A rental firm hires out battery-powered multirotor crop-spraying drones by the day. The crews are farmers and seasonal staff. They rinse the machines in the yard, land them heavily and change chemicals between customers. The firm needs an aircraft that travels on a pickup and that one person can set up, fill and fly. It must pack away without tools. Arms, blades and landing gear get broken, so they must be replaceable in the field. The customer pays for liquid applied, so the aircraft must report the weight left in its tank. It must sense obstacles and the ground ahead, and work at night.

It must take the firm's existing battery: 68.4 V, 34 Ah, 15.5 kg, body 246 × 112 × 324 mm. A groove 22.6 mm wide and 7 mm deep runs up each narrow side and closes 68 mm below the top. Two blade poles, 24 × 9 mm and 32 mm apart, point down from an overhang on one broad face.

The maker assembles in house. Within a day's drive it has suppliers for castings, mouldings, pressings, machining, tube work, composites, electronics, rubber and finishing.

| Target | Value |
|---|---|
| Volume | 500 a year |
| Rated payload; tank, brim-full | 75 kg; 80 L |
| Spray flow, total | 40 L/min |
| Droplet size, set in flight | 30 to 500 µm |
| Hover at rated payload | 6 min on one battery, 20 kW |
| Mass, empty with battery | 62 kg |
| Packed, L × W × H | within 1,500 × 1,300 × 950 mm |
| Ready to fly | within a 3.6 m square |
| Hand force to pack or set up, lifting apart | 100 N at most |
| Electronics | IP67 |
| Works price without battery | €9,000 |

The designer's answer:

**What the brief asks of the structure**

I expect 71 kg empty, so take-off is 146 kg and each rotor carries 146 × 9.81 / 4 = 358 N in hover. Full power should give about 620 N a rotor. I size the structure for 690 N, about a tenth more. At 832 mm from the fold joint that is 574 N m.

**Lift and packing**

1. *Four rotors of 1,520 mm.* Six rotors filling the whole 3.6 m square, with the same 139 mm between tips, would be 1.14 m across: 6.1 m² of disc against 7.3 m². They would need 9% more ideal hover power, and two more arms to fold. Four shafts take 4 × 22 N m × 199 rad/s = 17.5 kW, which leaves 2.5 kW for losses.

2. *Arms fold sideways, at two heights.* An arm folding down would reach 832 + 88 = 920 mm from a joint that stands 590 mm above the ground. So all four turn 138° about vertical pins. The front arms lie 90 mm above the rear ones, which leaves 32 mm between the 58 mm tubes as they pass. Blades swing on their own pivots and lie along the arms.

3. *The rear frame is the front frame turned over.* This gives the two arm heights and also serves the price: two corner designs instead of four, and one hinge for all arms. Beams are 50.8 × 31.75 × 3.175 mm 6061 box. The worst section is the side beam's rear cable slot: 690 N × 762 mm / 4,570 mm³ = 115 MPa. The slots stay at 24 × 16 mm so that the box resists twist from yaw.

4. *Carbon arm tubes, 58 × 53 mm.* Aluminium of the same section would add 1.6 kg over four arms. Stress beside the hinge sleeve is 690 × 717 / 5,799 = 85 MPa.

**A fold joint that flight keeps shut**

5. *Butt faces, one pin and an over-centre lever.* The faces are 66 mm high, so 574 N m pulls with 574 / 0.033 = 17.4 kN, about half at the 12 mm fold pin and half at the lever. The lever's roller passes the crest of a horn by 10°, so load holds it shut; a spring plunger is the second catch. The horn's neck is 14.9 × 16 mm and sees about 245 MPa in bending and pull if taken as straight, and 370 at the 6.1 mm curve inside it. The lever's slot runs 26 mm past its pin, to swing clear of the neck. 6061 yields at about 275 MPa, less than that peak, so the hinges are 7075, at about 500 MPa.

6. *TPU liners in the cable bore* guard the leads and, squeezed by 0.4 mm each, preload the joint.

**Rotor drive**

7. *Direct-drive outrunners.* Hover needs 22 N m at 1,900 rpm and full power about 42 N m at 2,500. The motor is rated at 22 and 42, so it has no torque reserve: its heating must be tested, and a longer stator fitted if it overheats. Two 6004 bearings, 28 mm apart, take the rotor's estimated 67 N m tilting moment as 2.4 kN each.

8. *Moulded nylon blades.* A core is moulded first and the skin over it, because a 15 mm neck in one shot would hold voids. Each blade pulls an estimated 7.7 kN; its 10 mm bolt, held at both ends, sees 49 MPa in shear.

**Liquid, weighed and metered**

9. *Tank on four load cells.* A level sensor alone misreads when the aircraft tilts, and billing depends on the weight. The HDPE tank hangs by its shoulders and touches neither beams nor battery. Its waist clears the side beams by 6 mm.

10. *Peristaltic pumps.* An impeller pump needs a shut-off valve and has more wetted parts to rinse between chemicals. Here only the tube and the relief valve, which is still to be added, are wetted, and the rollers shut the tube at rest. About 21 mL a turn × 950 rpm = 20 L/min for each of two pumps.

11. *Spinning discs.* A fixed nozzle ties droplet size to pressure and flow; a disc changes it by speed. At 10 L/min and 15,000 rpm a disc needs 0.167 kg/s × 1,571 rad/s × (0.0292 m)² = 0.22 N m; its motor gives 0.25. Two discs hang under each rear arm.

**Battery, landing gear and nose**

12. The battery drops over two acetal guides and hangs on their tops, with a latch on each side. Its connector has more play than the guides, so the guides alone locate the battery. Both fit the brief's sizes, but the latches need a 6 mm notch above each groove, which it doesn't give. The firm has yet to say if there is one; if not, the latches must change.

13. The skids are 28.6 × 1.2 mm stainless tube, bent at 43 mm radius, where aluminium would crack. They pull out of sockets after two cross bolts each, once the crossbars are off. How hard a landing they bear has to be worked out at 146 kg and drop-tested.

14. The nose carries LiDAR, two cameras, flight controller, radio and a hub board. Radar and floodlight hang on the front crossbar.

**Leads and hoses**

Two potted copper bus plates feed a pair of 25 mm² leads to each arm. Leads run through the hinge bores, with three loose turns in each tube as slack for folding. Three phase leads run outside from controller to motor. Rear arms also carry a 13 × 10 mm hose, which parts at a coupling on the tank.

**Making, at 500 a year**

- Beams, crossbars, rails: sawn stock, drilled; the side beams' slots are milled.
- Corners, hinges, levers, hubs: milled. Motor bases and bells: forged, then machined.
- Pins, shafts, rollers: turned.
- Motor mounts, bar clamps, Y feet: extruded, so each must keep one section.
- Bulkhead, pump brackets: laser-cut and bent.
- Nose, plastic covers, blades, pump housings, atomisers: injection moulded with draft. Most cross holes are drilled afterwards, which saves slides.
- Tank: rotationally moulded, with generous radii.
- Bought: arm tubes, battery, controllers, stators and magnet rings, small motors, bearings, sensors, hoses and fittings.

**Assembly and service**

1. Bond and screw corners and beams; add leg sockets and load cells.
2. Dowel and bolt on the hinge bases, then fit skids, crossbars, radar and floodlight.
3. Fit clips, battery guides, power distribution and nose.
4. Build each arm complete but for its propeller, pin it to its base and, with the nose off again, plug in its leads.
5. Lower the tank 64 mm ahead of its place and slide it back under the rear crossbeam.
6. Fit the battery, then the propellers.

An arm comes off with its leads after the nose is taken off and the fold pin, lock, plugs and, at the rear, hose coupling are released. To change a blade, the clamp plate comes off, with its four screws and both blade bolts.

**Check against the brief**

- Volume, 500 a year: not shown. The processes suit it, but suppliers must name their smallest runs, and the brief lists no forger or extruder.
- Payload, 75 kg: to be tested. Estimated thrust is 2,480 N against 1,432 N of weight, 1.7 to 1.
- Tank, 80 L: to be tested by filling.
- Flow, 40 L/min: to be tested. The delivery line takes an estimated 1.6 to 1.8 bar of the tube's 2, a thin margin. A blocked hose would burst it, so each pump needs a relief valve back to the tank; that adds a part to rinse. A valve that stays shut at 1.8 bar can't be counted on to pass 20 L/min by 2, so the pump tube must be a stronger one of the same size, and the pump's motor tried with it. This protection is missed: the tube's make, the valve's setting and its place in the hoses have still to be worked out.
- Droplets, 30 to 500 µm: missed at the fine end. Water leaves a disc at about 3.8 / 1,571 rad/s × √(0.072 / (1,000 × 0.058)) = 85 µm; 30 µm takes some 42,000 rpm, so disc and motor must change. 500 µm is to be tested.
- Hover, 6 min and 20 kW: to be tested. 2.33 kWh / 20 kW is 7.0 min to flat; spraying adds about 1.8 kW for discs and pumps.
- Mass, 62 kg: missed, at an estimated 71 kg. No one piece can shed 9 kg: will the buyer accept 71, which the hover and thrust sums already carry?
- Packed: met, about 1,302 × 1,121 × 808 mm over fans, blades and filler cap.
- Ready to fly: met, 3,224 × 3,254 mm over the rotors.
- Hand force, 100 N: to be tested. I expect 15 N at the lever and 55 N to free an arm from its clip.
- IP67: to be tested. Motor controllers, flight controller, radio, LiDAR, load cells, pump motors, radar, cameras, lights, GNSS antennas and the tank's electrics are bought to IP67. The hub board relies on varnish and sealed sockets.
- Price, €9,000: not costed; every piece has to be priced before release. The turned-over frame, common hinges, stock box and extrusions serve it.
- Tank weight: to be tested, since hoses and leads also pull on the tank.
- Sensing, night work, rinsing out: to be tested.
- One person, no tools: all folds work by hand; unloading 55.5 kg without the battery has to be worked out.

Known weak spots: the horn's neck needs a fatigue test. If it breaks, an arm folds in flight, and 500 / 370 = 1.4 against yield doesn't settle how long it lasts. Its life has to be worked out, and the neck thickened if that falls short. The front arms must fold first and unfold last, because with only the rear arms folded and the tank empty the aircraft is nose-heavy on its short feet. The skids' front feet must reach far enough forward that a wrong order can't tip it. That is missed: the length has to be worked out from weighed parts with the battery out, since its weight holds the tail down, and adds mass. The order holds even then, because a front arm left out stands in the rear motor's way. There is no stop button on the aircraft; the remote disarms it and the battery's switch isolates it.

To the buyer: the model that follows still has no relief valves, the weaker pump tubes, the short feet and discs too slow for 30 µm. I won't release the aircraft for hire until all four are put right.

design.py (build123d, millimetres) builds the pieces and their assembly, and ends with product, the parts list, where each made piece names the folder of its shop programs. Its other words: bodies: what moves as one, the first standing still; joins: how the copies of a body hold; joints: a tree, each at 0 in the pose drawn; stops: copies that meet at the end of a range; followers: pushed along until they touch; cables: drawn only; order: each copy with the way it comes from, and how far; show: about six seconds of the product at work; yearly: how many are made in a year; spec: the ratings, loads, sizes and flows of such a product; drives: what moves each axis; tools: tool points with their payload; balances: it walks, flies, swims or balances. Part 1 of 5:

FILE: design.py
"""Folding agricultural quadcopter with 80 L spraying tank. The nose points to -y; +x is the aircraft's left."""
import functools
import math

from build123d import *


# Frame: the rear half is the front half turned over about the line y = MID_Y, z = MID_Z
MID_Y, MID_Z = 34, 545
BEAM_W, BEAM_H, BEAM_WALL = 31.75, 50.8, 3.175
BEAM_TOP, BEAM_BOTTOM = MID_Z + BEAM_H / 2, MID_Z - BEAM_H / 2
BEAM_X, BEAM_HALF = 211, 240
CROSS_Y, CROSS_HALF = -244, 155
SPIGOT_W, SPIGOT_H, SPIGOT_GAP = 25.2, 44.25, 5
CROSS_SCREWS = (100, 144)  # the spigots reach 64 into the beams and are bonded as well as screwed
LEG_X, LEG_Y, SOCKET_PITCH = 235, -175, 36
SLOTS, SLOT_L, SLOT_W = ((-118, BEAM_TOP), (128, BEAM_BOTTOM)), 24, 16  # cable way into and out of the side beam, short and narrow so that the box stays closed against twist
RIVET_NUT = {5: (7, 10, 10), 6: (9, 12, 12)}  # hole, countersunk head, length as set
CLIP_Y, CLIP_SCREWS, CLIP_W, CLIP_BASE, CLIP_WALL, CLIP_MOUTH = (-135, 176), [(-5, -6), (-5, 6)], 24, 6.5, 8, 65
CELL_Y, CELL_FLANGE, CELL_H = (-62, 2 * MID_Y - LEG_Y), 5, 15
RAIL_W, RAIL_T, RAIL_INSERTS, RAIL_PADS = 25.4, 9.525, (25, 150), (-12, 62, 113, 187)
RAIL_Z = BEAM_TOP + CELL_H

# Fold joint, in the arm's axes: x along the arm from the butt faces, y toward the fold pin
JOINT_X, JOINT_Y, ARM_RISE, ARM_ANGLE = 264, -256, 45, 45
FRONT_ARM, REAR_ARM, TUBE_D, TUBE_BORE, TUBE_START, TUBE_PAST = 832, 800, 58, 53, 37, 40
HINGE_W, HINGE_H, BASE_L, BLOCK_L, SLEEVE_L, SLEEVE_D, CABLE_BORE = 72, 66, 58, 74, 115, 65, 38
BASE_BOLTS = [(x, y) for x in (-20, -49) for y in (-27.5, 27.5)]
BASE_DOWELS, DOWEL_D, DOWEL_L = [(-34.5, y) for y in (-27.5, 27.5)], 8, 20
LINER_BORE, LINER_L, LINER_SEAT, LINER_PROUD = 33, 18, (44, 4), 0.4  # the liners guard the leads, and are the lock's spring
PIN_Y, PIN_D, KNUCKLE_R, KNUCKLE_H, FORK_GAP, FOLD = 50, 12, 12, 42, 44.2, 138
BUSH_D, BUSH_L, TUBE_SCREW_X = 14, 12, 56
PIVOT, PIVOT_D, CRANK, ROLLER_D, ROLLER_PIN, LEVER_OPEN = (22, -52), 8, 20, 12, 6, 90
LEVER_H, LEVER_GAP, LEVER_NOSE, LEVER_L, HOOK_H, CHEEK_GAP = 29.6, 30, 8.5, 160, 16, 17
# The roller rides up a horn, squeezes the liners with about 1.5 kN, and passes the crest 10 degrees before the lever is shut; 15 N on the handle shuts it
HORN_AT, HORN_R, OVER_CENTRE, FINGER_X = 7, 7.04, 10, 17
CATCH_R, CATCH_D, CATCH_PIN, CATCH_TRAVEL = 13, 8, 4, 4  # safety catch: its pin drops into the shut lever
FOLD_GROOVE, LEVER_GROOVE = (9, 1.3), (6, 0.9)  # for DIN 6799 clips
CORNER_TOP, CORNER_BOTTOM = MID_Z + ARM_RISE - HINGE_H / 2, MID_Z - SPIGOT_H / 2
GUSSET_X, GUSSET_LAND = -2, 8
POST_AT, POST_D, POST_H, ANTENNA_D, ANTENNA_H = (182, -226), 40, 116, 36, 42

# Rotor drive, heights above the arm's axis
MOUNT_L, MOUNT_W, MOUNT_FLANGE, MOUNT_T, MOUNT_TOP, MOUNT_LUG = 92, 64.8, 98, 6, 52, 10
MOUNT_BOLTS = [(x, y) for x in (-35, 35) for y in (-41.5, 41.5)]
MOUNT_CLAMP, COVER_SCREW = [(-26, -38), (26, -38)], (-12, 22)
MOUNT_BORE, MOUNT_PIN_X, MOUNT_PIN_D, MOUNT_PIN_L = TUBE_D + 0.2, -28, 5, 26  # the pin sets the rotor's axis upright
COVER_X, COVER_TOP, COVER_BOTTOM, COVER_WALL, LAMP_Z = (-50, 72), 45.8, -50, 2.2, 27
MOTOR_D, BASE_T, TOWER_D, TOWER_TOP = 157, 10, 52, 98
BEARING_Z, BEARING_D, BEARING_SEAT, BEARING_W, SHAFT_D = (58, 86), 42, 41.98, 12, 20  # 6004
STATOR_D, STATOR_Z, STATOR_H, AIR_GAP = 144, 67, 28, 0.6
SPACER_D, BASE_DRAINS, DRAIN_D = 25, range(30, 360, 60), 3
RING_Z, BELL_Z, BELL_T, BELL_TOP, BELL_SPIGOT = 64, 100.5, 4, 110, 151
BELL_BOSS_D, BELL_BOSS_TOP, SHAFT_GRIP = 32, 122, 0.06  # the boss lengthens the shaft's press fit, which carries the rotor's tilting moment; it stands clear inside the hub
VENTS, FAN_SCREW_R, FAN_D, FAN_VANES = 6, 70, 176, 24
HUB_D, HUB_PCD, HUB_EAR_Z, HUB_TOP, HUB_BLOCK, HUB_CORNER = 66, 46, (123, 134.2), 154, (30, 24), 6
PILOT_D, PILOT_H, PLATE_T = 26, 3, 8
PIVOT_R, EAR_R, ROOT_R, ROOT_H, WASHER_T, BLADE_PIN_D, BLADE_PIN_L, BLADE_BUSH_D = 54, 19, 20, 17, 1, 10, 35, 14
BLADE_BOLT_HOLE, NUT_SEAT_D, NUT_SEAT_DEPTH = 8.2, 20, 2  # close hole under the bolt's shoulder and spot face for its lock nut, which is tightened to 10 N m
BLADE_BORE = BLADE_BUSH_D - 0.09
BLADE_SPRING, SPRING_GAP = (10.2, 20, 0.5, 1.15), 0.8  # DIN 2093 C 20: bore, diameter, stock, free height; 220 N in its gap
ROTOR_D, ROTOR_POSE, ROOT_L, ROOT_RUN_OUT = 1520, (8, -22, -55, 15), 44, 2
# A rotor lifts 360 N with 22 N m at 1900 rpm, and 620 N with 42 N m at 2500, where each blade pulls 7.7 kN. The sections' centroids lie on the pivot's radius and
# the rise follows the pull of lift and spin. In flight at 10 m/s the neck sees 15 +-13 MPa, and 26 +-13 at full power; moist nylon would flutter at 3400 rpm.
# Rows: distance from the pivot, leading edge, trailing edge, pitch angle, thickness, rise, taper of the tail
BLADE_ROWS = [(18, 17.5, -17.5, 0, 15, 0, 0.5), (ROOT_L, 21, -21, 0, 15, 0, 0.5), (66, 24, -30, 6, 14.5, 0.3, 0.9), (95, 29, -45, 17, 13.5, 1.5, 1.6), (132, 34, -62, 20, 12, 3.5, 2),
              (180, 37, -67, 19, 11, 6, 2.2), (260, 34, -62, 16, 9.5, 10, 2.2), (360, 29, -53, 13, 8, 16, 2.2), (470, 24, -43, 11, 6.5, 23, 2.2),
              (580, 19, -34, 9.5, 5, 31, 2.2), (660, 14, -27, 8.5, 3.8, 38, 2), (ROTOR_D / 2 - PIVOT_R, 7, -19, 8, 3, 42, 1.8)]
# The blade is moulded in two shots of one nylon, a core and then the skin over it, so that no wall is thick enough to leave voids in the neck
# The core at each of the first ten rows: its edges as fractions of the chord, and its thickness; in the root it is a plate
CORE_ROWS = [(0.06, 0.94, 5.2), (0.07, 0.93, 5.2), (0.05, 0.88, 5.2), (0.045, 0.68, 5.2), (0.045, 0.57, 5), (0.04, 0.52, 4.2), (0.04, 0.48, 3.4), (0.05, 0.43, 2.6), (0.08, 0.34, 2), (0.13, 0.27, 1.5)]
CORE_T, CORE_R, CORE_END = 5.6, 18.2, 30
ESC_X, ESC_Y, ESC_H, SHOE_T, SHOE_ANGLE = (-272, -122), (-34.5, -76), 70, 3, 30
BAND_X, BAND_W, BAND_T, WHIP_X, OUTLET_X = (-165, -225), 9, 0.8, -250, -90
ESC_PORT_X, ESC_PORT_D, COAX_PORT_D, COAX_ANGLE = -195, 28, 6, 50

# Landing gear
LEG_D, LEG_WALL, LEG_BEND = 28.575, 1.2, 43  # thin stainless tube, as aluminium would crack at this radius
SOCKET_T, SOCKET_D, SOCKET_H, SOCKET_BOLT = 8, 38, 38, 24
KINK_Z, FOOT_X, STEP_Z = 466, 311, 111
FOOT_Y, STEP_Y = (-290, -163, 395, 545), (-112, 348)
WEEP_D, WEEP_Y = 3, (-212, 444)  # a weep hole under each foot
BAR_D, BAR_WALL, BAR_HOLE, BAR_PAST, BAR_SLEEVE, BAR_SLEEVE_WALL = 25.4, 1.6, 234, 18, 62, 1.5
LEG_BAND_T, LEG_BAND_W, LEG_BAND_REACH = 1.52, 36, 40
SADDLE_W, SADDLE_L, SADDLE_H, SADDLE_PITCH, SADDLE_X = 50, 25, 22, 41, (-48, 82, 144)
RADAR_D, RADAR_L, RADAR_CAP = 102, 124, 26

# Nose, from its rim forward: half width, bottom, top, corner radius, depth, edge radius
BULKHEAD_T, NOSE_WALL, NOSE_DRAFT = 2.28, 2.5, 1.5
NOSE_Y = CROSS_Y - BEAM_W / 2 - BULKHEAD_T
NOSE_BODY, NOSE_CHEEK, NOSE_EAR = (126, 472, 612, 30, 104, 19), (141, 496, 606, 18, 82, 9), (177, 514, 590, 10, 48, 5)
PANEL_HALF, PANEL_Z, PANEL_DEPTH, PANEL_CHIN = 42, (451, 634), 126, 55
LIDAR_Z, LIDAR_D, LIDAR_SCREWS, CAMERA_Z, DOWN_CAMERA, DOWN_LENS = 545, 48, [(-22, -22), (22, 22)], 605, 60, 22
PANEL_SCREWS, TAB_X, TAB_W, TAB_L, TAB_SCREW = (503, 582), 70, 20, 16, 12
BULKHEAD_SCREWS = [(x, MID_Z + z) for x in (-80, 80) for z in (-12, 12)]
BOARD_AT, BOARD_SIZE, BOARD_HOLES, BOARD_CORNER, BOARD_T, STANDOFF_H = (-66, 542), (88, 116), (78, 104), 4, 1.6, 10
HUB_SOCKETS = {"battery": (-25, 51), "payload": (25, 51), "radar": (-23, -52), "floodlight": (25, -52), "controller": (36, 0),
               **{name: (-38, 36 - 18 * k) for k, name in enumerate(("right cells", "front right", "rear right", "backup", "LiDAR"))},
               **{name: (38, y) for y, name in ((36, "front left"), (18, "left cells"), (-18, "radio"), (-36, "rear left"))}}
INLET_AT, INLET_SIZE, INLET_BAR = (160, 552), (14, 54), 3
CONTROLLER_AT, CONTROLLER_HOLES, MODULE_STANDOFF = (68, 542), (56, 96), 6
RADIO_SCREWS, BACKUP_SCREWS, BACKUP_Z, CAMERA_PORTS = (498, 586), (-22, 22), 500, [(18, 583), (18, 508)]
BULKHEAD_PORTS, PORT_D = [(-123, 586), (123, 586), (-121, 509), (121, 509)], 18

# Battery and power distribution
BATTERY_HALF, BATTERY_Y, BATTERY_Z = 123, (-219.5, -108), (310, 634)
GUIDE_T, GUIDE_Z, GUIDE_GROOVE, GUIDE_SCREWS, LATCH_X, LATCH_T = 22, (395, 566), 7, 11, 143, 4.76
GUIDE_PLAY, GROOVE_FLARE, FLARE_H = 0.3, 6, 24
LATCH_NOSE, LATCH_OPEN, GRIP_D, GRIP_Z, DETENT_R, DETENT_SEAT = 27, 90, 5, (-8, 42), 11, 3.8
PLUG_Y, PLUG_BLOCK, PLUG_SCREW, PLUG_TOP = -240, (104, 22), 42, 600
POLE_X, POLE_SIZE, POLE_PLAY, POLE_LEAD_IN, POLE_DRAIN = 16, (24, 9), 0.8, 2, 7  # more play than the guides have, so that they alone hold the battery
BUS_L, BUS_H, BUS_T, BUS_Z, BUS_SCREW, BUS_LUG_X, BUS_LUG_Z = 134, 25, 3.04, 586, 18, 58.5, 6.5
BUS_COVER, BUS_COVER_WALL, ARM_PLUG_D, ARM_PLUG_NOSE, ARM_PLUG_L, FUSE_X = (172, 38.6), 2, 11.6, 9, 14, 48

# Tank: each facet is a point on it and its outward direction, given for the left half
TANK_WALL, TANK_R, SHOULDER_Z, TANK_TOP, TANK_BOTTOM = 3.5, 14, RAIL_Z + RAIL_T + 2, 776, 162
TANK_SIDE, TANK_WAIST, TANK_FRONT, TANK_REAR = 240, 189, -96, 288  # full, it stays clear of beams and battery, so that the load cells alone carry it
TANK_BEADS, BEAD_DEPTH = (420, 510), 9
BELLY_Y, BELLY_TOP = 356, 506  # under the rear crossbeam
SUMP_SIDE, SUMP_FRONT, SUMP_REAR = ((100, 0, TANK_BOTTOM), (7, 0, -9)), ((0, -30, TANK_BOTTOM), (0, -1, -1)), ((0, 212, TANK_BOTTOM), (0, 1, -1))
TANK_UPPER = [((TANK_SIDE, 0, 0), (1, 0, 0)), ((0, 0, SHOULDER_Z), (0, 0, -1)), ((0, 0, TANK_TOP), (0, 0, 1)), ((0, TANK_FRONT, 0), (0, -1, 0)),
              ((0, 510, 0), (0, 1, 0)), ((TANK_SIDE, -5, 0), (9, -7, 0)), ((TANK_SIDE, 172, 0), (11, 6, 0)), ((TANK_SIDE, 0, 680), (6, -1, 8)),
              ((TANK_SIDE, 205, 697), (6, 2, 9)), ((0, 0, 735), (0, -1, 6)), ((0, TANK_FRONT, 662), (0, -1, 1))]
TANK_LOWER = [((TANK_WAIST, 0, 0), (1, 0, 0)), ((0, 0, TANK_BOTTOM), (0, 0, -1)), ((0, 0, 640), (0, 0, 1)), ((0, TANK_FRONT, 0), (0, -1, 0)),
              ((0, BELLY_Y, 0), (0, 1, 0)), ((TANK_WAIST, -28, 0), (7, -8, 0)), ((TANK_WAIST, 190, 0), (3, 2, 0)), ((TANK_WAIST, 190, 268), (6, 5, -6)),
              SUMP_SIDE, SUMP_FRONT, SUMP_REAR]
RECESS_X, RECESS_Y, RECESS_TOP = 102, (42, 151), 432
NECK_Y, NECK_BORE, NECK_D, NECK_H, CAP_D = 330, 88.9, 96, 22, 112
TANK_MARKS = [(TANK_SIDE, 152, z) for z in range(620, 700, 20)] + [(TANK_WAIST, 174, z) for z in range(310, 500, 45)]
INSERT_D, INSERT_L, INSERT_FLANGE = 12, 14, 2
GUARD_Y, GUARD_R, GUARD_D, GUARD_Z, GUARD_GAP, GUARD_POSTS = 100, 83, 9.525, 130, 1, (78, 102, 210, 330)
STRAINER_UP, METER_UP, SENSOR_UP, METER_PITCH = 34, 46, 62, 96  # along the sump's slopes
COUPLING_AT, COUPLING_OFF, COUPLING_L = (62, 390), 13, 64  # along the rear bevel and up; off the wall; over the barbs

# Hoses, outside and bore; a barb is as thick as the bore of its hose
TANK_HOSE, ARM_HOSE, BRANCH_HOSE, BARB_WALL = (16, 12), (13, 10), (10, 8), 1

# Pump, heights from the underside of its bracket; the tube's legs point forward
# The rollers leave 5 between them and the track for the tube's two walls of 3, so it is shut at rest; 21 mL a turn gives 20 L/min at 950 rpm, against 2 bar
PUMP_AT, PUMP_BRACKET_T, PUMP_MOTOR_D, PUMP_MOTOR_H, PUMP_PCD = (150, 103, 333), 3.04, 44, 76, 35
PUMP_HANGER, PUMP_EARS = (28, 30), [(-34, 34), (34, 34), (0, -48)]
TRACK_R, TRACK_L, PUMP_DEPTH, PUMP_WALL, PUMP_EAR_T = 38, 38, 46, 3.5, 4
HOSE_D, HOSE_BORE, HOSE_Z, HOSE_LEG, HOSE_BARB, ELBOW_Y = 20, 14, -23, 52.5, 10.5, -61
HOSE_PORT = 20.5  # a new tube goes in at one port, and the turning rollers draw it round to the other
PUMP_ROLLERS, PUMP_ROLLER_D, PUMP_ROLLER_R, CARRIER_Z, CARRIER_FLANGE, CARRIER_D = 3, 20, 23, (-43, -3), 4, 59
PUMP_BEARING_Z, PUMP_SEAT, JOURNAL_D = -60, 22.02, 8  # 608
PUMP_PIN_D = 6  # in two HK0609 a roller

# Y bracket, x from its stem and y from the arm's axis; atomiser, heights from its bolt
STEM_X, FOOT_SPAN, WEB_T, Y_DEPTH, Y_WALL = BAND_X[0], (-70, 30), 5, 11, 2.2
Y_TOP_BOLT, Y_MID_BOLT, Y_END_BOLT, Y_CROTCH, SPLAY = (0, -56), (54, -145), (100, -166), -152, (30, 10)
Y_RIDGE, Y_RIDGE_H = (13, -147, -69), 0.8
TONGUE_T, ATOM_CAP_Z, ATOM_WALL, ATOM_D, ATOM_END = 4.4, (-35, -16), 2.2, 44.2, -79
# The liquid cools the motor on its way down, falls through the sleeve onto the disc's plate, is flung to the skirt's underside and leaves at its rim.
# Bringing 10 L/min to the rim's speed at 15000 rpm takes 0.22 N m
ATOM_MOTOR_D, ATOM_MOTOR_H, ATOM_SHAFT_D, ATOM_FLANGE, ATOM_SCREW_Z, ATOM_SEAL_Z, LEAD_X = 35, 54, 5, (39.3, 18), -25, -32.5, 11
FEED_BORE, FEED_END, BARB_Z, BARB_L = 14, -82, -42.5, 12
DISC_D, DISC_RIM, DISC_TOP = 62, -92, -80
DISC_Z, DISC_T, DISC_PLATE_R, DISC_VANES = -84.6, 1.8, 17, 12
OUTLET_D, OUTLET_SLOPE, OUTLET_Z = 16, 30, (-41, -16)  # thread, and the heights of the spout and the inner barb

UP, DOWN = (0, 0, 1), (0, 0, -1)
CLEAR = {3: 3.4, 4: 4.5, 5: 5.5, 6: 6.6, 8: 9, 10: 10.5, 16: 16.5}
CLINCH = {4: (5.4, 7.9), 5: (6.4, 8.7)}  # self-clinching nuts: shank and body
PITCH = {3: 0.5, 4: 0.7, 5: 0.8, 6: 1, 8: 1.25, 10: 1.5, 16: 2, 24: 3}


def polar(r, angle):
    return r * math.cos(math.radians(angle)), r * math.sin(math.radians(angle))


def outline(*corners):
    """A face through corners (x, y) or (x, y, radius)."""
    if sum(a[0] * b[1] - a[1] * b[0] for a, b in zip(corners, corners[1:] + corners[:1])) < 0:
        corners = corners[::-1]
    spots, ends = [Vector(c[0], c[1]) for c in corners], []
    for k, spot in enumerate(spots):
        back, on = (spots[k - 1] - spot).normalized(), (spots[(k + 1) % len(spots)] - spot).normalized()
        r, half = (corners[k][2] if len(corners[k]) > 2 else 0), math.radians(back.get_angle(on)) / 2
        ends.append([spot + back * (r / math.tan(half)), spot + (back + on).normalized() * (r / math.sin(half) - r), spot + on * (r / math.tan(half))] if r else [spot])
    edges = []
    for before, here in zip(ends[-1:] + ends, ends):
        if (here[0] - before[-1]).length > 1e-6:
            edges.append(Edge.make_line(before[-1], here[0]))
        if len(here) == 3:
            edges.append(Edge.make_three_point_arc(*here))
    return Face(Wire(edges))


def both_sides(*corners):
    """The corners, and their mirror images across x = 0."""
    return (*corners, *((-c[0], *c[1:]) for c in corners[::-1] if c[0]))


def rect(x0, x1, y0, y1, r=0):
    return outline((x0, y0, r), (x1, y0, r), (x1, y1, r), (x0, y1, r))


def disc(d, x=0, y=0):
    return Face(Wire.make_circle(d / 2, Plane((x, y, 0))))


def sector(r0, r1, start, end):
    arcs = [Edge.make_three_point_arc(*(polar(r, a) for a in angles)) for r, angles in ((r1, (start, (start + end) / 2, end)), (r0, (end, (start + end) / 2, start)))]
    return Face(Wire([arcs[0], Edge.make_line(arcs[0] @ 1, arcs[1] @ 0), arcs[1], Edge.make_line(arcs[1] @ 1, arcs[0] @ 0)]))


def prism(face, start, end, plane=Plane.XY, draft=0):
    """The face drawn from start to end along the plane's normal; with draft it narrows toward the end."""
    face = face.face()
    if (face.normal_at().Z > 0) != (end > start):
        face = -face
    face = plane.offset(start) * face
    way = plane.z_dir * (end - start)
    return Solid.extrude_taper(face, way, draft) if draft else Solid.extrude(face, way)


def pad(face, start, end, plane=Plane.XY, draft=0):
    add(prism(face, start, end, plane, draft))


def pocket(face, start, end, plane=Plane.XY, draft=0):
    add(prism(face, start, end, plane, draft), mode=Mode.SUBTRACT)


def turned(*corners, plane=Plane.XY):
    """The half section (radius, height) revolved about the plane's normal."""
    return plane * Solid.revolve(Plane.XZ * outline(*corners), 360, Axis.Z)


def drill(d, spots, start, end, plane=Plane.XY):
    add([prism(disc(d, *spot), start, end, plane) for spot in spots], mode=Mode.SUBTRACT)


def tap(d, spots, face, depth, plane=Plane.XY):
    """Blind threads from the face, depth signed along the normal, with the run-out and point of the tap drill."""
    way, core = math.copysign(1, depth), (d - PITCH[d]) / 2
    floor = face + depth + way * 2.5 * PITCH[d]
    hole = turned((0, face), (d / 2, face), (d / 2, face + depth), (core, face + depth), (core, floor), (0, floor + way * 0.6 * core))
    add([plane * (Pos(*spot) * hole) for spot in spots], mode=Mode.SUBTRACT)


def nearest(items, *spot):
    return min(items, key=lambda item: (item.center() - Vector(*spot)).length)


def flange(t, r, angle, length):
    """Section of a bend and its flange: the sheet comes along +x with its underside on y = 0, and turns up at x = 0."""
    leg = Pos(0, r + t) * Rot(0, 0, angle) * rect(0, length, -r - t, -r)
    return (Pos(0, r + t) * sector(r, r + t, -90, angle - 90)).fuse(leg).face()


def on(origin, z, x=None):
    return Location(Plane(origin, x_dir=x, z_dir=z))


def along_x(y, z):
    return Plane((0, y, z), x_dir=(0, 1, 0), z_dir=(1, 0, 0))


def mirrored(part):
    with BuildPart() as other:
        add(part.mirror(Plane.YZ))
    return other.part


ALONG_Y = Plane(Vector(0, 0, 0), x_dir=(1, 0, 0), z_dir=(0, -1, 0))  # sketch in x, z; heights are -y
ALONG_X = Plane.YZ  # sketch in y, z; heights are x
TURN_OVER = Pos(0, MID_Y, MID_Z) * Rot(180, 0, 0) * Pos(0, -MID_Y, -MID_Z)
JOINT = Plane((JOINT_X, JOINT_Y, MID_Z + ARM_RISE), x_dir=(*polar(1, -ARM_ANGLE), 0), z_dir=UP)  # the front left one


# ---------------------------------------------------------------- Frame

SPIGOT_SCREWS = [(BEAM_X, LEG_Y + way * SOCKET_PITCH / 2) for way in (-1, 1)]
CLIP_HOLES = [(y + along, MID_Z + up * z) for y, up in zip(CLIP_Y, (-1, 1)) for z, along in CLIP_SCREWS]
GUIDE_HOLES = [(LEG_Y, MID_Z + way * GUIDE_SCREWS) for way in (-1, 1)]
BEAM_SCREWS = [y for _, front in SPIGOT_SCREWS for y in (front, 2 * MID_Y - front)]
FRONT_CELL_SCREWS = [CELL_Y[0] + way * SOCKET_PITCH / 2 for way in (-1, 1)]


def box_section():
    return rect(-BEAM_W / 2, BEAM_W / 2, BEAM_BOTTOM, BEAM_TOP) - rect(BEAM_WALL - BEAM_W / 2, BEAM_W / 2 - BEAM_WALL, BEAM_BOTTOM + BEAM_WALL, BEAM_TOP - BEAM_WALL)


def rivet_holes(d, spots, face):
    """Countersunk, through the wall under the face."""
    hole, head, _ = RIVET_NUT[d]
    seat = turned((0, 0), (head / 2, 0), (hole / 2, (hole - head) / 2), (hole / 2, -BEAM_WALL), (0, -BEAM_WALL))
    add([face * (Pos(*spot) * seat) for spot in spots], mode=Mode.SUBTRACT)


def make_side_beam():
    with BuildPart() as beam:
        pad(box_section(), -MID_Y - BEAM_HALF, BEAM_HALF - MID_Y, ALONG_Y)
        drill(CLEAR[6], [(0, y) for y in BEAM_SCREWS], BEAM_BOTTOM, BEAM_TOP)
        rivet_holes(6, [(0, y) for y in FRONT_CELL_SCREWS], Plane.XY.offset(BEAM_TOP))
        drill(CLEAR[5], GUIDE_HOLES, -BEAM_W, BEAM_W, ALONG_X)
        for way in (-1, 1):  # so that one beam serves both sides
            rivet_holes(5, [(way * y, z) for y, z in CLIP_HOLES], Plane((way * BEAM_W / 2, 0, 0), x_dir=(0, way, 0), z_dir=(way, 0, 0)))
        for y, face in SLOTS:
            pocket(rect(-SLOT_W / 2, SLOT_W / 2, y - SLOT_L / 2, y + SLOT_L / 2, SLOT_W / 2), MID_Z, face)
    return beam.part


def make_rear_crossbeam():
    with BuildPart() as beam:
        pad(box_section(), -CROSS_HALF, CROSS_HALF, ALONG_X)
        drill(CLEAR[6], [(way * x, 0) for x in CROSS_SCREWS for way in (-1, 1)], BEAM_BOTTOM, BEAM_TOP)
    return beam.part


def make_front_crossbeam():
    with BuildPart() as beam:
        add(make_rear_crossbeam())
        rivet_holes(5, BULKHEAD_SCREWS, ALONG_Y.offset(BEAM_W / 2))
        rivet_holes(5, [(way * PLUG_SCREW, PLUG_Y - CROSS_Y) for way in (-1, 1)], Plane.XY.offset(BEAM_TOP))
        drill(4.5, [(way * POLE_DRAIN, PLUG_Y - CROSS_Y) for way in (-1, 1)], BEAM_BOTTOM, BEAM_TOP)  # the battery socket drains through
    return beam.part


def make_slot_grommet():
    def slot(grow):
        return rect(-SLOT_W / 2 - grow, SLOT_W / 2 + grow, -SLOT_L / 2 - grow, SLOT_L / 2 + grow, SLOT_W / 2 + grow)

    with BuildPart() as grommet:
        for grow, start, end in ((1, 0, 1), (0, -BEAM_WALL, 0), (1, -BEAM_WALL - 1, -BEAM_WALL)):
            pad(slot(grow) - slot(-1), start, end)
    return grommet.part


def in_joint(x, y):
    return tuple(JOINT.from_local_coords((x, y, 0)))[:2]


GUSSET = Plane(JOINT.from_local_coords((GUSSET_X, 0, -HINGE_H / 2 - GUSSET_LAND)), x_dir=JOINT.y_dir, z_dir=JOINT.x_dir - JOINT.z_dir)


@functools.cache
def make_left_corner():
    """Joins side beam, crossbeam and hinge base; drawn where the front left one stands."""
    half, top = SPIGOT_W / 2, MID_Z + SPIGOT_H / 2
    side_end, cross_end, side_root, cross_root = LEG_Y + 27, CROSS_SCREWS[0] - 9, MID_Y - BEAM_HALF, CROSS_HALF
    side_neck, cross_neck = side_root - SPIGOT_GAP, cross_root + SPIGOT_GAP
    with BuildPart() as corner:
        pad(outline((cross_end, CROSS_Y - half, 3), (212, CROSS_Y - half, 9), (*in_joint(-20, -HINGE_W / 2 - 2), 9), (*in_joint(GUSSET_X, -HINGE_W / 2), 6),
                    (*in_joint(GUSSET_X, HINGE_W / 2), 6), (*in_joint(-BASE_L, HINGE_W / 2), 6), (BEAM_X + half + 13, side_neck + 10, 3), (BEAM_X + half + 13, side_neck, 5),
                    (BEAM_X + half, side_neck, 5), (BEAM_X + half, side_end, 3), (BEAM_X - half, side_end, 3), (BEAM_X - half, side_neck, 5),
                    (cross_neck, side_neck, 8), (cross_neck, CROSS_Y + half, 5), (cross_end, CROSS_Y + half, 3)), CORNER_BOTTOM, CORNER_TOP)
        pad(rect(BEAM_X - half, BEAM_X + half, side_root + 2, side_end, 3), CORNER_TOP, top)
        pad(rect(cross_end, cross_root, CROSS_Y - half, CROSS_Y + half, 3), CORNER_TOP, top)
        pocket(rect(-60, 60, -60, 60), 0, 40, GUSSET)
        screws = SPIGOT_SCREWS + [(x, CROSS_Y) for x in CROSS_SCREWS]
        drill(5, screws, CORNER_BOTTOM, top)
        drill(6, screws, CORNER_BOTTOM, CORNER_BOTTOM + 15)
        drill(6, screws, top - 15, top)
        drill(CLEAR[5], GUIDE_HOLES, BEAM_X - half, BEAM_X + half, ALONG_X)
        tap(8, [in_joint(*spot) for spot in BASE_BOLTS], CORNER_TOP, -15.5)
        drill(DOWEL_D - 0.03, [in_joint(*spot) for spot in BASE_DOWELS], CORNER_BOTTOM, CORNER_TOP)
        drill(16, [POST_AT], CORNER_BOTTOM, CORNER_TOP)
    return corner.part


def make_right_corner():
    return mirrored(make_left_corner())


FOLD_PIN = JOINT.from_local_coords((0, PIN_Y, 0))
FOLD_PAST = math.radians(FOLD - ARM_ANGLE - 90)  # the folded arm leans in toward the tank
CLIP_REACH = round(FOLD_PIN.X + PIN_Y / math.cos(FOLD_PAST) - (CLIP_Y[1] - FOLD_PIN.Y) * math.tan(FOLD_PAST) - BEAM_X - BEAM_W / 2, 1)
CLIP_WINDOWS = [((4, 6.5), (4, 22), (27, 40), (40, 40), (40, 15.5)), ((44, 16.5), (44, 40), (CLIP_REACH - 34, 40), (CLIP_REACH - 27.5, 23.5)),
                ((26, 44), (26, 60.5), (40, 62.5), (40, 44)), ((44, 44), (44, 63), (CLIP_REACH - 25, 68), (CLIP_REACH - 32, 57), (CLIP_REACH - 34, 44))]


def make_arm_clip():
    """Takes the folded arm; x from the beam's outer face, y from the beam's middle. Parted at z = 0."""
    r = TUBE_D / 2
    with BuildPart() as clip:
        web = outline((0, -22), (CLIP_BASE, -22, 1), (CLIP_BASE, 2, 2), (CLIP_REACH - 20, 21), (CLIP_REACH - 16, ARM_RISE + 28), (22, 64, 3), (22, 41, 3), (0, 24))
        for way in (1, -1):
            end, lean = way * CLIP_W / 2, 0.1
            pad(web, 0, end, draft=0.5)
            pad(disc(2 * (r + CLIP_WALL), CLIP_REACH, ARM_RISE), 0, end, draft=0.5)
            add(Pos(CLIP_REACH, ARM_RISE) * turned((0, 0), (r, 0), (r + lean, end), (0, end)), mode=Mode.SUBTRACT)
            mouth = [(0, 0), polar(2 * r, CLIP_MOUTH), (2 * r, 0), polar(2 * r, -CLIP_MOUTH)]
            pocket(Pos(CLIP_REACH, ARM_RISE) * outline(*mouth), end, 0, draft=0.5)
            for window in CLIP_WINDOWS:
                pocket(outline(*((x, y, 1.5) for x, y in window)), way * CLIP_W / 2, way * 1.5, draft=1)
        drill(CLEAR[5], CLIP_SCREWS, -1, CLIP_BASE + 1, ALONG_X)
    return clip.part


def make_antenna_post():
    r = POST_D / 2
    with BuildPart() as post:
        add(turned((4, -20), (6.5, -20), (8, -18.5), (8, -4), (6.5, -4), (6.5, 0), (r, 0), (r, POST_H - 1.5), (r - 1.5, POST_H), (12, POST_H), (12, POST_H - 18),
                   (10.5, POST_H - 18), (10.5, 16), (4, 12.1)))
    return post.part


def make_rtk_antenna():
    with BuildPart() as antenna:
        add(turned((0, -14), (12, -14), (12, 0), (ANTENNA_D / 2, 0), (ANTENNA_D / 2, ANTENNA_H, 2), (0, ANTENNA_H)))
    return antenna.part


def make_load_cell():
    with BuildPart() as cell:
        pad(rect(-14, 14, -26, 26, 4), 0, CELL_FLANGE)
        pad(rect(-13, 13, -11.5, 11.5, 4), CELL_FLANGE, CELL_H - 3)
        pad(disc(16), CELL_H - 3, CELL_H)
        drill(CLEAR[6], [(0, way * SOCKET_PITCH / 2) for way in (-1, 1)], 0, CELL_FLANGE)
        drill(6, [(0, 0)], CELL_H - 13, CELL_H)
    return cell.part


# ---------------------------------------------------------------- Fold joint


def knuckle(way):
    """The lug round the fold pin, on the fixed (-1) or the moving (1) half, with the half's block."""
    length, slope = BLOCK_L if way > 0 else BASE_L, KNUCKLE_R / math.sqrt(2)
    root = (way * (PIN_Y - HINGE_W / 2 + 2 * slope), HINGE_W / 2)
    with BuildSketch() as plan:
        add(outline((0, -HINGE_W / 2, 6 if way > 0 else 10), (way * length, -HINGE_W / 2, 6 * (way < 0)), (way * length, HINGE_W / 2, 6 * (way < 0)), (*root, 9), (way * slope, PIN_Y + slope), (0, PIN_Y)))
        add(disc(2 * KNUCKLE_R, 0, PIN_Y))
        fillet(nearest(plan.vertices(), 0, PIN_Y - KNUCKLE_R), 5)
    return plan.face()


def hook_way():
    """The room of the roller: round the horn to its seat, which lies past the crest."""
    pivot = Vector(*PIVOT)
    seat, horn = pivot + Vector(-CRANK, 0), pivot + Vector(*polar(HORN_AT, 180 - OVER_CENTRE))
    r, toward_horn = (horn - seat).length - HORN_R, (horn - seat).normalized()
    outer = Edge.make_three_point_arc(*(pivot + Vector(*polar(CRANK + r, angle)) for angle in (180 - LEVER_OPEN, 135, 180)))
    bed = Edge.make_three_point_arc(outer @ 1, seat + Vector(0, -r), seat + toward_horn * r)
    flank = Edge.make_three_point_arc(bed @ 1, *(horn + Vector(*polar(HORN_R, angle)) for angle in (120, 60)))
    return Face(Wire([outer, bed, flank, Edge.make_line(flank @ 1, outer @ 0)]))


def make_hinge_base():
    half = HINGE_H / 2
    with BuildPart() as base:
        pad(knuckle(-1), -half, half)
        pad(outline((-44, -HINGE_W / 2), (-32, -HINGE_W / 2, 9), (-16, -73, 10), (FINGER_X, -73, 4), (FINGER_X, -40), (0, -40), (0, -20), (-44, -20)) - hook_way(), -HOOK_H / 2, HOOK_H / 2)
        pocket(rect(28, 80, -FORK_GAP / 2, FORK_GAP / 2, 5), -KNUCKLE_R - 1, 20, ALONG_X)
        drill(CABLE_BORE, [(0, 0)], -BASE_L, 0, ALONG_X)
        drill(LINER_SEAT[0], [(0, 0)], -LINER_SEAT[1], 0, ALONG_X)
        drill(CLEAR[8], BASE_BOLTS, -half, half)
        drill(DOWEL_D + 0.03, BASE_DOWELS, -half, half)
        drill(PIN_D, [(0, PIN_Y)], -half, half)
    return base.part


RIB_X, RIB_HALF, RIB_DEPTH = (37, 71), 29, 4.5


def make_hinge_sleeve():
    half, side = HINGE_H / 2, HINGE_W / 2
    with BuildPart() as sleeve:
        pad(outline((0, -side, 6), (BLOCK_L, -side), (BLOCK_L, side), (0, side, 5)), -half, half)
        pad(knuckle(1), -KNUCKLE_H / 2, KNUCKLE_H / 2)
        pad(outline((7, -side + 4), (7, -side), (13, -side, 5), (13, -61, 9), (38, -61, 9), (50, -side, 9), (58, -side), (58, -side + 4)), -half, half)
        pad(disc(SLEEVE_D), BLOCK_L, SLEEVE_L, ALONG_X)
        pocket(rect(-10, 62, -LEVER_GAP / 2, LEVER_GAP / 2), side, 70, ALONG_Y)
        pocket(rect(-10, 35, -LEVER_GAP / 2, LEVER_GAP / 2, 5), -PIVOT[1] - CRANK - LEVER_NOSE, side, ALONG_Y)
        drill(CABLE_BORE, [(0, 0)], 0, TUBE_START, ALONG_X)
        drill(LINER_SEAT[0], [(0, 0)], 0, LINER_SEAT[1], ALONG_X)
        drill(TUBE_D + 0.1, [(0, 0)], TUBE_START, SLEEVE_L, ALONG_X)
        x0, x1, mid = *RIB_X, sum(RIB_X) / 2
        for way in (-1, 1):  # four pockets leave crossed ribs
            pocket(outline((x0 + 2, way * RIB_HALF, 3.3), (x1 - 2, way * RIB_HALF, 3.3), (mid, way * 3.5, 3.3)), -side, RIB_DEPTH - side, ALONG_Y)
            edge = mid + way * (x1 - x0) / 2
            pocket(outline((edge, 3.5 - RIB_HALF, 3.3), (edge, RIB_HALF - 3.5, 3.3), (mid + way * 2, 0, 3.3)), -side, RIB_DEPTH - side, ALONG_Y)
        for z in (-12.5, 0, 12.5):
            pocket(rect(13, 36, z - 3.8, z + 3.8, 3.3), -side - 4, -70, ALONG_Y)
        drill(BUSH_D, [(0, PIN_Y)], -half, half)
        drill(PIVOT_D, [PIVOT], -half, half)
        drill(CATCH_D, [(PIVOT[0] + CATCH_R, PIVOT[1])], LEVER_GAP / 2, half)
        drill(5, [(TUBE_SCREW_X, 0)], -half, half)
    return sleeve.part


def make_hinge_liner():
    """The butt face lies on z = 0, the bore goes down."""
    bore, r, (seat, depth) = LINER_BORE / 2, CABLE_BORE / 2, LINER_SEAT
    with BuildPart() as liner:
        add(turned((bore + 0.2, LINER_PROUD, 2.5), (seat / 2 - 0.2, LINER_PROUD), (seat / 2 - 0.1, -depth), (r + 0.1, -depth), (r - 0.05, -LINER_L), (bore, -LINER_L)))
    return liner.part


def make_lock_lever():
    """About its pin; the handle lies along +x and rests on the sleeve's block."""
    back, tip, half = -PIVOT[1] - HINGE_W / 2, -CRANK - LEVER_NOSE, LEVER_H / 2
    with BuildPart() as lever:
        pad(outline((tip, -LEVER_NOSE, 8), (26, -LEVER_NOSE, 12), (52, back - 9, 20), (LEVER_L, back - 6, 2), (LEVER_L, back, 2), (-5, back, 4), (-12, LEVER_NOSE, 6), (tip, LEVER_NOSE, 8)), -half, half)
        pocket(rect(-50, 26, -CHEEK_GAP / 2, CHEEK_GAP / 2, 5), -20, 20, ALONG_Y)  # clears the hook when the lever is open
        for way in (-1, 1):
            pocket(outline((66, way * half), (84, way * 7, 20), (116, way * 7, 5), (122, way * 4.5, 8), (LEVER_L + 1, way * 4.5), (LEVER_L + 1, way * half)), -20, 20, ALONG_Y)
        drill(PIVOT_D + 0.03, [(0, 0)], -half, half)
        drill(ROLLER_PIN - 0.03, [(-CRANK, 0)], -half, half)
        drill(CATCH_PIN + 0.3, [(CATCH_R, 0)], CHEEK_GAP / 2, half)
    return lever.part


def headed_pin(d, groove, clip):
    """Head above z = 0, the groove of a DIN 6799 clip under the hinge."""
    r, under = (d - 0.03) / 2, -HINGE_H - 0.2
    with BuildPart() as pin:
        add(turned((0, 2.5), (r + 2, 2.5), (r + 2.5, 2), (r + 2.5, 0), (r, 0), (r, under), (groove / 2, under), (groove / 2, under - clip), (r, under - clip),
                   (r, under - 3.4), (r - 0.4, under - 3.8), (0, under - 3.8)))
    return pin.part


def make_fold_pin():
    return headed_pin(PIN_D, *FOLD_GROOVE)


def make_lever_pin():
    return headed_pin(PIVOT_D, *LEVER_GROOVE)


def ring(bore, d, length, edge=0.0):
    with BuildPart() as part:
        with BuildSketch():
            Circle(d / 2)
            Circle(bore / 2, mode=Mode.SUBTRACT)
        extrude(amount=length)
        if edge:
            chamfer(part.edges().filter_by(GeomType.CIRCLE).group_by(SortBy.RADIUS)[-1], edge)
    return part.part


def make_lock_roller():
    return ring(ROLLER_PIN + 0.03, ROLLER_D, CHEEK_GAP - 0.4, 0.4)


def coax_port(length, side):
    """On the arm's axis, looking out between the motor controller and the hose's side."""
    return Plane((length + WHIP_X, 0, 0), x_dir=(1, 0, 0), z_dir=(0, *polar(1, 180 - side * COAX_ANGLE)))


def make_arm_tube(length, outlet=0):
    """Roll-wrapped carbon tube, supplied cut, chamfered, and drilled in one jig. outlet: the side in z on which the hose leaves."""
    with BuildPart() as tube:
        pad(disc(TUBE_D) - disc(TUBE_BORE), TUBE_START, length + TUBE_PAST, ALONG_X)
        chamfer(tube.edges().filter_by(GeomType.CIRCLE).group_by(SortBy.RADIUS)[-1], 0.8)
        drill(5.1, [(TUBE_SCREW_X, 0), (length + MOUNT_PIN_X, 0)], -TUBE_D, TUBE_D)
        drill(ESC_PORT_D, [(length + ESC_PORT_X, 0)], 0, TUBE_D, ALONG_Y)
        if outlet:
            drill(CLEAR[OUTLET_D], [(length + OUTLET_X, 0)], 0, outlet * TUBE_D)
            drill(COAX_PORT_D, [(0, 0)], 0, TUBE_D, coax_port(length, outlet))
    return tube.part


# ---------------------------------------------------------------- Rotor drive

MOUNT_LEAN = 1  # the mount's sides follow the cover's draft
SLIT = 2


def mount_side(z):
    return MOUNT_W / 2 + z * math.tan(math.radians(MOUNT_LEAN))


def mount_section():
    under = MOUNT_TOP - MOUNT_T
    with BuildSketch() as section:
        add(outline(*both_sides((MOUNT_FLANGE / 2, MOUNT_TOP, 1), (MOUNT_FLANGE / 2, under, 1), (mount_side(under), under), (mount_side(-12), -12, 20), (17, -28, 20), (MOUNT_LUG, -31, 2), (MOUNT_LUG, -45, 2))))
        add(disc(MOUNT_BORE), mode=Mode.SUBTRACT)
        add(outline(*both_sides((28.5, under, 2), (28.5, 26.5, 1), (21, 26.5, 2), (9, 32.5, 12))), mode=Mode.SUBTRACT)
    return section.face()


def cover_screw_plane(way):
    """On the mount's side, looking out."""
    x, z = COVER_SCREW
    return Plane((x, way * mount_side(z), z), x_dir=(1, 0, 0), z_dir=(0, way * math.cos(math.radians(MOUNT_LEAN)), -math.sin(math.radians(MOUNT_LEAN))))


def make_motor_mount():
    with BuildPart() as mount:
        pad(mount_section(), -MOUNT_L / 2, MOUNT_L / 2, ALONG_X)
        pocket(rect(-SLIT / 2, SLIT / 2, -50, 0), -MOUNT_L / 2, MOUNT_L / 2, ALONG_X)
        drill(CLEAR[6], MOUNT_BOLTS, MOUNT_TOP - MOUNT_T, MOUNT_TOP)
        drill(MOUNT_PIN_D, [(MOUNT_PIN_X, 0)], 0, MOUNT_TOP)
        drill(CLEAR[5], MOUNT_CLAMP, 0, MOUNT_LUG, ALONG_Y)
        drill(5, MOUNT_CLAMP, -MOUNT_LUG, 0, ALONG_Y)
        for way in (-1, 1):
            tap(4, [(0, 0)], 0, -7.5, cover_screw_plane(way))
    return mount.part


def faceted(facets, inset, radius, mirror_in=0):
    """The convex body within the facets and their mirror images across the axis named, each moved in by inset, with rounded edges."""
    body = Solid.make_box(3000, 3000, 3000, Plane((-1500, -1500, -1500)))
    flip = lambda v: tuple(-c if k == mirror_in else c for k, c in enumerate(v))
    for point, out in facets + [(flip(p), flip(n)) for p, n in facets if mirror_in is not None and n[mirror_in]]:
        body = body.split(Plane(point, z_dir=out).offset(-inset - radius), Keep.BOTTOM)
    return body.offset_3d([], radius, kind=Kind.ARC).solid()


def cover_body(inset):
    """Open at the top and toward the frame; the lower corners are scooped as far as the end cap."""
    lean, (x0, x1) = math.tan(math.radians(MOUNT_LEAN)), COVER_X
    shared = [((0, MOUNT_W / 2 + COVER_WALL, 0), (0, 1, -lean)), ((0, 0, COVER_BOTTOM), (0, 0, -1)), ((0, 0, COVER_TOP + 20), (0, 0, 1)), ((x1, 0, COVER_TOP), (1, 0, -lean))]
    scooped = faceted(shared + [((x0 - 20, 0, 0), (-1, 0, 0)), ((0, 35.5, -17), (0, 2, -1))], inset, 7 - inset, 1)
    end = faceted(shared + [((44, 0, COVER_BOTTOM), (-4, 0, -1))], inset, 7 - inset, 1)
    return scooped.fuse(end)


COVER_MOUTH = Plane((COVER_X[0], 0, COVER_TOP), z_dir=(20, 0, 1))


def lamp_slot():
    return prism(rect(-19, 19, LAMP_Z - 4, LAMP_Z + 4, 4), COVER_X[1] + 1, COVER_X[1] - 5, ALONG_X)


def make_mount_cover(drilled=True):
    with BuildPart() as cover:
        add(cover_body(0))
        add(cover_body(COVER_WALL), mode=Mode.SUBTRACT)
        split(bisect_by=Plane.XY.offset(COVER_TOP), keep=Keep.BOTTOM)
        split(bisect_by=COVER_MOUTH, keep=Keep.TOP)
        add(lamp_slot(), mode=Mode.SUBTRACT)
        for way in (-1, 1) * drilled:
            drill(CLEAR[4], [(0, 0)], -1, 5, cover_screw_plane(way))
    return cover.part


LAMP_PLANE = Plane((COVER_X[1], 0, COVER_TOP), x_dir=(0, 1, 0), z_dir=(1, 0, -math.tan(math.radians(MOUNT_LEAN)))).offset(-COVER_WALL)


def make_status_lamp():
    z = LAMP_Z - COVER_TOP
    with BuildPart() as lamp:
        pad(rect(-24, 24, z - 9, z + 9, 3), -8, 0)
        pad(rect(-18.6, 18.6, z - 3.6, z + 3.6, 3.6), 0, 1.2)
    return lamp.part


def vent(r0, r1, half_angle, corner):
    with BuildSketch() as hole:
        add(sector(r0, r1, -half_angle, half_angle))
        fillet(hole.vertices(), corner)
    return hole.face()


def base_drain(angle):
    """On the rim, looking out."""
    return Plane((*polar(MOTOR_D / 2, angle), MOUNT_TOP + BASE_T / 2), z_dir=(*polar(1, angle), 0))


def make_motor_base():
    r, top, seat = MOTOR_D / 2, MOUNT_TOP + BASE_T, BEARING_SEAT / 2
    with BuildPart() as base:
        add(turned((seat + 0.5, MOUNT_TOP), (r - 1, MOUNT_TOP), (r, MOUNT_TOP + 1), (r, top), (TOWER_D / 2 + 4, top), (TOWER_D / 2 + 4, STATOR_Z), (TOWER_D / 2, STATOR_Z),
                   (TOWER_D / 2, TOWER_TOP - 0.5), (TOWER_D / 2 - 0.5, TOWER_TOP), (seat + 0.5, TOWER_TOP), (seat, TOWER_TOP - 0.5), (seat, BEARING_Z[1]), (seat - 2.5, BEARING_Z[1]),
                   (seat - 2.5, BEARING_Z[0] + BEARING_W), (seat, BEARING_Z[0] + BEARING_W), (seat, MOUNT_TOP + 0.5)))
        for angle, half_angle in ((0, 38), (90, 28), (180, 38), (270, 28)):  # cooling air and phase leads
            pocket(Rot(0, 0, angle) * vent(36, 70, half_angle, 8.2), MOUNT_TOP, top)
        drill(6, MOUNT_BOLTS, MOUNT_TOP, top)
        for angle in BASE_DRAINS:
            drill(DRAIN_D, [(0, 0)], -14, 0, base_drain(angle))
    return base.part


def make_bearing_spacer():
    """Between the inner rings, so that the shaft is pressed in without loading the balls."""
    return ring(SHAFT_D + 0.1, SPACER_D, BEARING_Z[1] - BEARING_Z[0] - BEARING_W)


def make_bearing_cover():
    with BuildPart() as cover:
        Cylinder(BEARING_D / 2 - 0.1, 1.52, align=(Align.CENTER, Align.CENTER, Align.MIN))
    return cover.part

def make_stator():
    """36 slots, wound and varnished."""
    with BuildPart() as stator:
        pad(disc(STATOR_D) - disc(TOWER_D + 0.06), STATOR_Z, STATOR_Z + STATOR_H)
        add(turned((50, STATOR_Z - 3.5, 2), (68, STATOR_Z - 3.5, 2), (68, STATOR_Z + STATOR_H + 3.5, 2), (50, STATOR_Z + STATOR_H + 3.5, 2)))
        for k in range(VENTS):
            pocket(Rot(0, 0, 360 / VENTS * k) * vent(31, 46, 22, 3), STATOR_Z, STATOR_Z + STATOR_H)
    return stator.part


def make_magnet_ring():
    """Steel yoke with 42 magnets."""
    yoke, poles = BELL_SPIGOT / 2 + 0.03, STATOR_D / 2 + AIR_GAP
    with BuildPart() as rotor:
        add(turned((yoke, RING_Z), (MOTOR_D / 2, RING_Z), (MOTOR_D / 2, BELL_Z), (yoke, BELL_Z), (yoke, STATOR_Z + STATOR_H), (poles, STATOR_Z + STATOR_H), (poles, STATOR_Z), (yoke, STATOR_Z)))
    return rotor.part


HUB_BOLTS = [polar(HUB_PCD / 2, 45 + 90 * k) for k in range(4)]
FAN_SCREWS = [polar(FAN_SCREW_R, 360 / VENTS * (k + 0.5)) for k in range(VENTS)]


def make_motor_bell():
    top, bore, spigot, boss = BELL_Z + BELL_T, (SHAFT_D - SHAFT_GRIP) / 2, BELL_SPIGOT / 2, BELL_BOSS_D / 2
    with BuildPart() as bell:
        add(turned((bore, TOWER_TOP), (13, TOWER_TOP), (15.5, BELL_Z, 3), (spigot - 4, BELL_Z, 3), (spigot - 2, BELL_Z - 4), (spigot - 0.4, BELL_Z - 4), (spigot, BELL_Z - 3.6), (spigot, BELL_Z), (MOTOR_D / 2, BELL_Z), (MOTOR_D / 2, top),
                   (HUB_D / 2, top), (HUB_D / 2, BELL_TOP), (boss, BELL_TOP), (boss, BELL_BOSS_TOP - 0.5), (boss - 0.5, BELL_BOSS_TOP), (bore + 0.5, BELL_BOSS_TOP), (bore, BELL_BOSS_TOP - 0.5)))
        for k in range(VENTS):
            pocket(Rot(0, 0, 360 / VENTS * k) * vent(38, 66, 22, 8.2), BELL_Z, top)
        drill(6, HUB_BOLTS, TOWER_TOP, BELL_TOP)
        drill(4, FAN_SCREWS, TOWER_TOP - 2, top)
    return bell.part


CIRCLIP_GROOVE = (19, 1.3)  # DIN 471


def make_motor_shaft():
    r, groove, under = SHAFT_D / 2, CIRCLIP_GROOVE[0] / 2, BEARING_Z[0] - CIRCLIP_GROOVE[1]
    with BuildPart() as shaft:
        add(turned((0, under - 2.2), (r - 0.6, under - 2.2), (r, under - 1.6), (r, under), (groove, under), (groove, BEARING_Z[0]), (r, BEARING_Z[0]), (r, BELL_BOSS_TOP),
                   (PILOT_D / 2 - 0.02, BELL_BOSS_TOP), (PILOT_D / 2 - 0.02, BELL_BOSS_TOP + PILOT_H - 0.5), (PILOT_D / 2 - 0.52, BELL_BOSS_TOP + PILOT_H), (0, BELL_BOSS_TOP + PILOT_H)))
    return shaft.part


FAN_Z, FAN_T = BELL_Z + BELL_T + 4.5, 2.2


def make_cooling_cover():
    """A radial fan on the bell; the plate's underside is its parting."""
    seat = BELL_Z + BELL_T
    with BuildPart() as cover:
        add(turned((HUB_D / 2 + 1, FAN_Z), (FAN_D / 2, FAN_Z), (FAN_D / 2, FAN_Z + FAN_T), (HUB_D / 2 + 1.2, FAN_Z + FAN_T)))
        vane = prism(rect(48, FAN_D / 2 - 0.5, -0.9, 0.9), FAN_Z, seat, draft=1).fuse(prism(rect(MOTOR_D / 2 + 1.2, FAN_D / 2 - 0.6, -0.8, 0.8), seat, BELL_Z + 1.5, draft=1))
        add([Rot(0, 0, 360 / FAN_VANES * (k + 0.5)) * vane for k in range(FAN_VANES)])
        add(turned((FAN_D / 2 - 2.6, FAN_Z), (FAN_D / 2 - 2.5, FAN_Z - 2), (FAN_D / 2 - 0.1, FAN_Z - 2), (FAN_D / 2, FAN_Z)))
        add([prism(disc(8.6, *spot), FAN_Z, seat, draft=1) for spot in FAN_SCREWS])
        drill(CLEAR[4], FAN_SCREWS, seat, FAN_Z + FAN_T)
    return cover.part


def clamp_outline():
    """Round the hub and both blade pivots."""
    with BuildSketch() as plan:
        Circle(HUB_D / 2)
        SlotCenterToCenter(2 * PIVOT_R, 2 * EAR_R)
        fillet([v for v in plan.vertices() if abs(v.X) < HUB_D / 2 and abs(v.Y) > 1], 12)
    return plan.face()


PIVOTS = [(way * PIVOT_R, 0) for way in (1, -1)]
BLADE_SWING = round(math.degrees(math.atan2(HUB_BLOCK[1] - HUB_CORNER, HUB_BLOCK[0] - HUB_CORNER - PIVOT_R)
                                 - math.asin((ROOT_R + HUB_CORNER) / math.hypot(HUB_BLOCK[1] - HUB_CORNER, HUB_BLOCK[0] - HUB_CORNER - PIVOT_R))), 1)


def make_rotor_hub():
    with BuildPart() as hub:
        pad(disc(HUB_D), BELL_TOP, HUB_EAR_Z[0])
        pad(clamp_outline(), *HUB_EAR_Z)
        pad(rect(-HUB_BLOCK[0], HUB_BLOCK[0], -HUB_BLOCK[1], HUB_BLOCK[1], HUB_CORNER) & disc(HUB_D + 8), HUB_EAR_Z[1], HUB_TOP)
        drill(PILOT_D, [(0, 0)], BELL_TOP, HUB_TOP)
        drill(BELL_BOSS_D + 1, [(0, 0)], BELL_TOP, BELL_BOSS_TOP + 0.3)
        drill(CLEAR[6], HUB_BOLTS, BELL_TOP, HUB_TOP)
        drill(BLADE_BOLT_HOLE, PIVOTS, *HUB_EAR_Z)
        drill(NUT_SEAT_D, PIVOTS, HUB_EAR_Z[0], HUB_EAR_Z[0] + NUT_SEAT_DEPTH)
        drill(BLADE_PIN_D + 0.03, PIVOTS, HUB_TOP + PLATE_T - BLADE_PIN_L, HUB_EAR_Z[1])
    return hub.part


def make_clamp_plate():
    with BuildPart() as plate:
        pad(clamp_outline(), 0, PLATE_T)
        drill(CLEAR[6], HUB_BOLTS, 0, PLATE_T)
        drill(BLADE_PIN_D + 0.03, PIVOTS, 0, PLATE_T)
    return plate.part


def blade_line(row, t):
    """The point of the camber line at t of the chord from the leading edge."""
    x, lead, trail, pitch, _, rise, _ = row
    y = lead + (trail - lead) * t
    return Vector(x, y, rise + y * math.tan(math.radians(pitch)) + min((pitch / 8)**2, 1) * 0.1 * (lead - trail) * t * (1 - t))


def blade_side(row, way):
    """The upper (1) or lower (-1) side of an aerofoil, from the leading to the trailing edge."""
    points, (thickness, _, tail) = [], row[4:]
    thickest = 1 / (1 + 2 * tail)
    for t in (0, 0.012, 0.05, 0.12, 0.22, 0.35, 0.5, 0.65, 0.82, 1):
        half = thickness / 2 * math.sqrt(t / thickest) * ((1 - t) / (1 - thickest))**tail + 0.5 * t
        points.append(blade_line(row, t) + Vector(0, 0, way * half))
    return Edge.make_spline(points, parameters=list(range(len(points))))


def blade_section(row):
    upper, lower = blade_side(row, 1), blade_side(row, -1)
    return Wire([upper, Edge.make_line(upper @ 1, lower @ 1), lower])


def blade_root():
    """Flat under the washers; from there its faces slope into the neck."""
    plan = outline((-ROOT_R, -ROOT_R, ROOT_R - 2), (ROOT_L, -ROOT_R, 12), (ROOT_L, ROOT_R, 12), (-ROOT_R, ROOT_R, ROOT_R - 2))
    slope = outline(*((x, way * z) for way, row in ((1, 1), (-1, -1)) for x, z in ((-ROOT_R - 1, ROOT_H / 2), (EAR_R, ROOT_H / 2), (ROOT_L + 1, ROOT_RUN_OUT))[::row]))
    return prism(plan, 0, ROOT_H / 2 + 1, draft=1).fuse(prism(plan, 0, -ROOT_H / 2 - 1, draft=1)) & prism(slope, -ROOT_L, ROOT_L, ALONG_Y)


def core_side(row, core, way):
    """The corners of the core's upper (1) or lower (-1) side, from its front edge to its rear edge."""
    front, rear, thickness = core
    return [blade_line(row, front + (rear - front) * t) + Vector(0, 0, way * half) for t, half in ((0, 0), (0.1, thickness / 2), (0.8, thickness / 2), (1, 0))]


def core_plate(start, end):
    return prism(outline((-CORE_R, -CORE_R, CORE_R - 2), (CORE_END, -CORE_R, 2), (CORE_END, CORE_R, 2), (-CORE_R, CORE_R, CORE_R - 2)), start, end)


def core_body():
    sections = [Wire.make_polygon(core_side(row, core, 1) + core_side(row, core, -1)[2:0:-1]) for row, core in zip(BLADE_ROWS, CORE_ROWS)]
    return Solid.make_loft(sections, ruled=True).fuse(core_plate(-CORE_T / 2, CORE_T / 2))


def make_ccw_core():
    with BuildPart() as core:
        add(core_body())
        drill(BLADE_BORE, [(0, 0)], -ROOT_H, ROOT_H)
    return core.part


def make_cw_core():
    with BuildPart() as core:
        add(make_ccw_core().mirror(Plane.XZ))
    return core.part


def blade_outside():
    """About its pivot, along +x with the leading edge toward +y."""
    with BuildPart() as blade:
        add(Solid.make_loft([blade_section(row) for row in BLADE_ROWS]))
        add(blade_root())
        drill(BLADE_BORE, [(0, 0)], -ROOT_H, ROOT_H)
    return blade.part


@functools.cache
def make_ccw_blade():
    outside = blade_outside()
    with BuildPart() as blade:
        add(outside)
        add(core_body(), mode=Mode.SUBTRACT)
    return blade.part


def make_cw_blade():
    with BuildPart() as blade:
        add(make_ccw_blade().mirror(Plane.XZ))
    return blade.part


def make_blade_bush():
    return ring(BLADE_PIN_D + 0.03, BLADE_BUSH_D, ROOT_H - 1, 0.5)
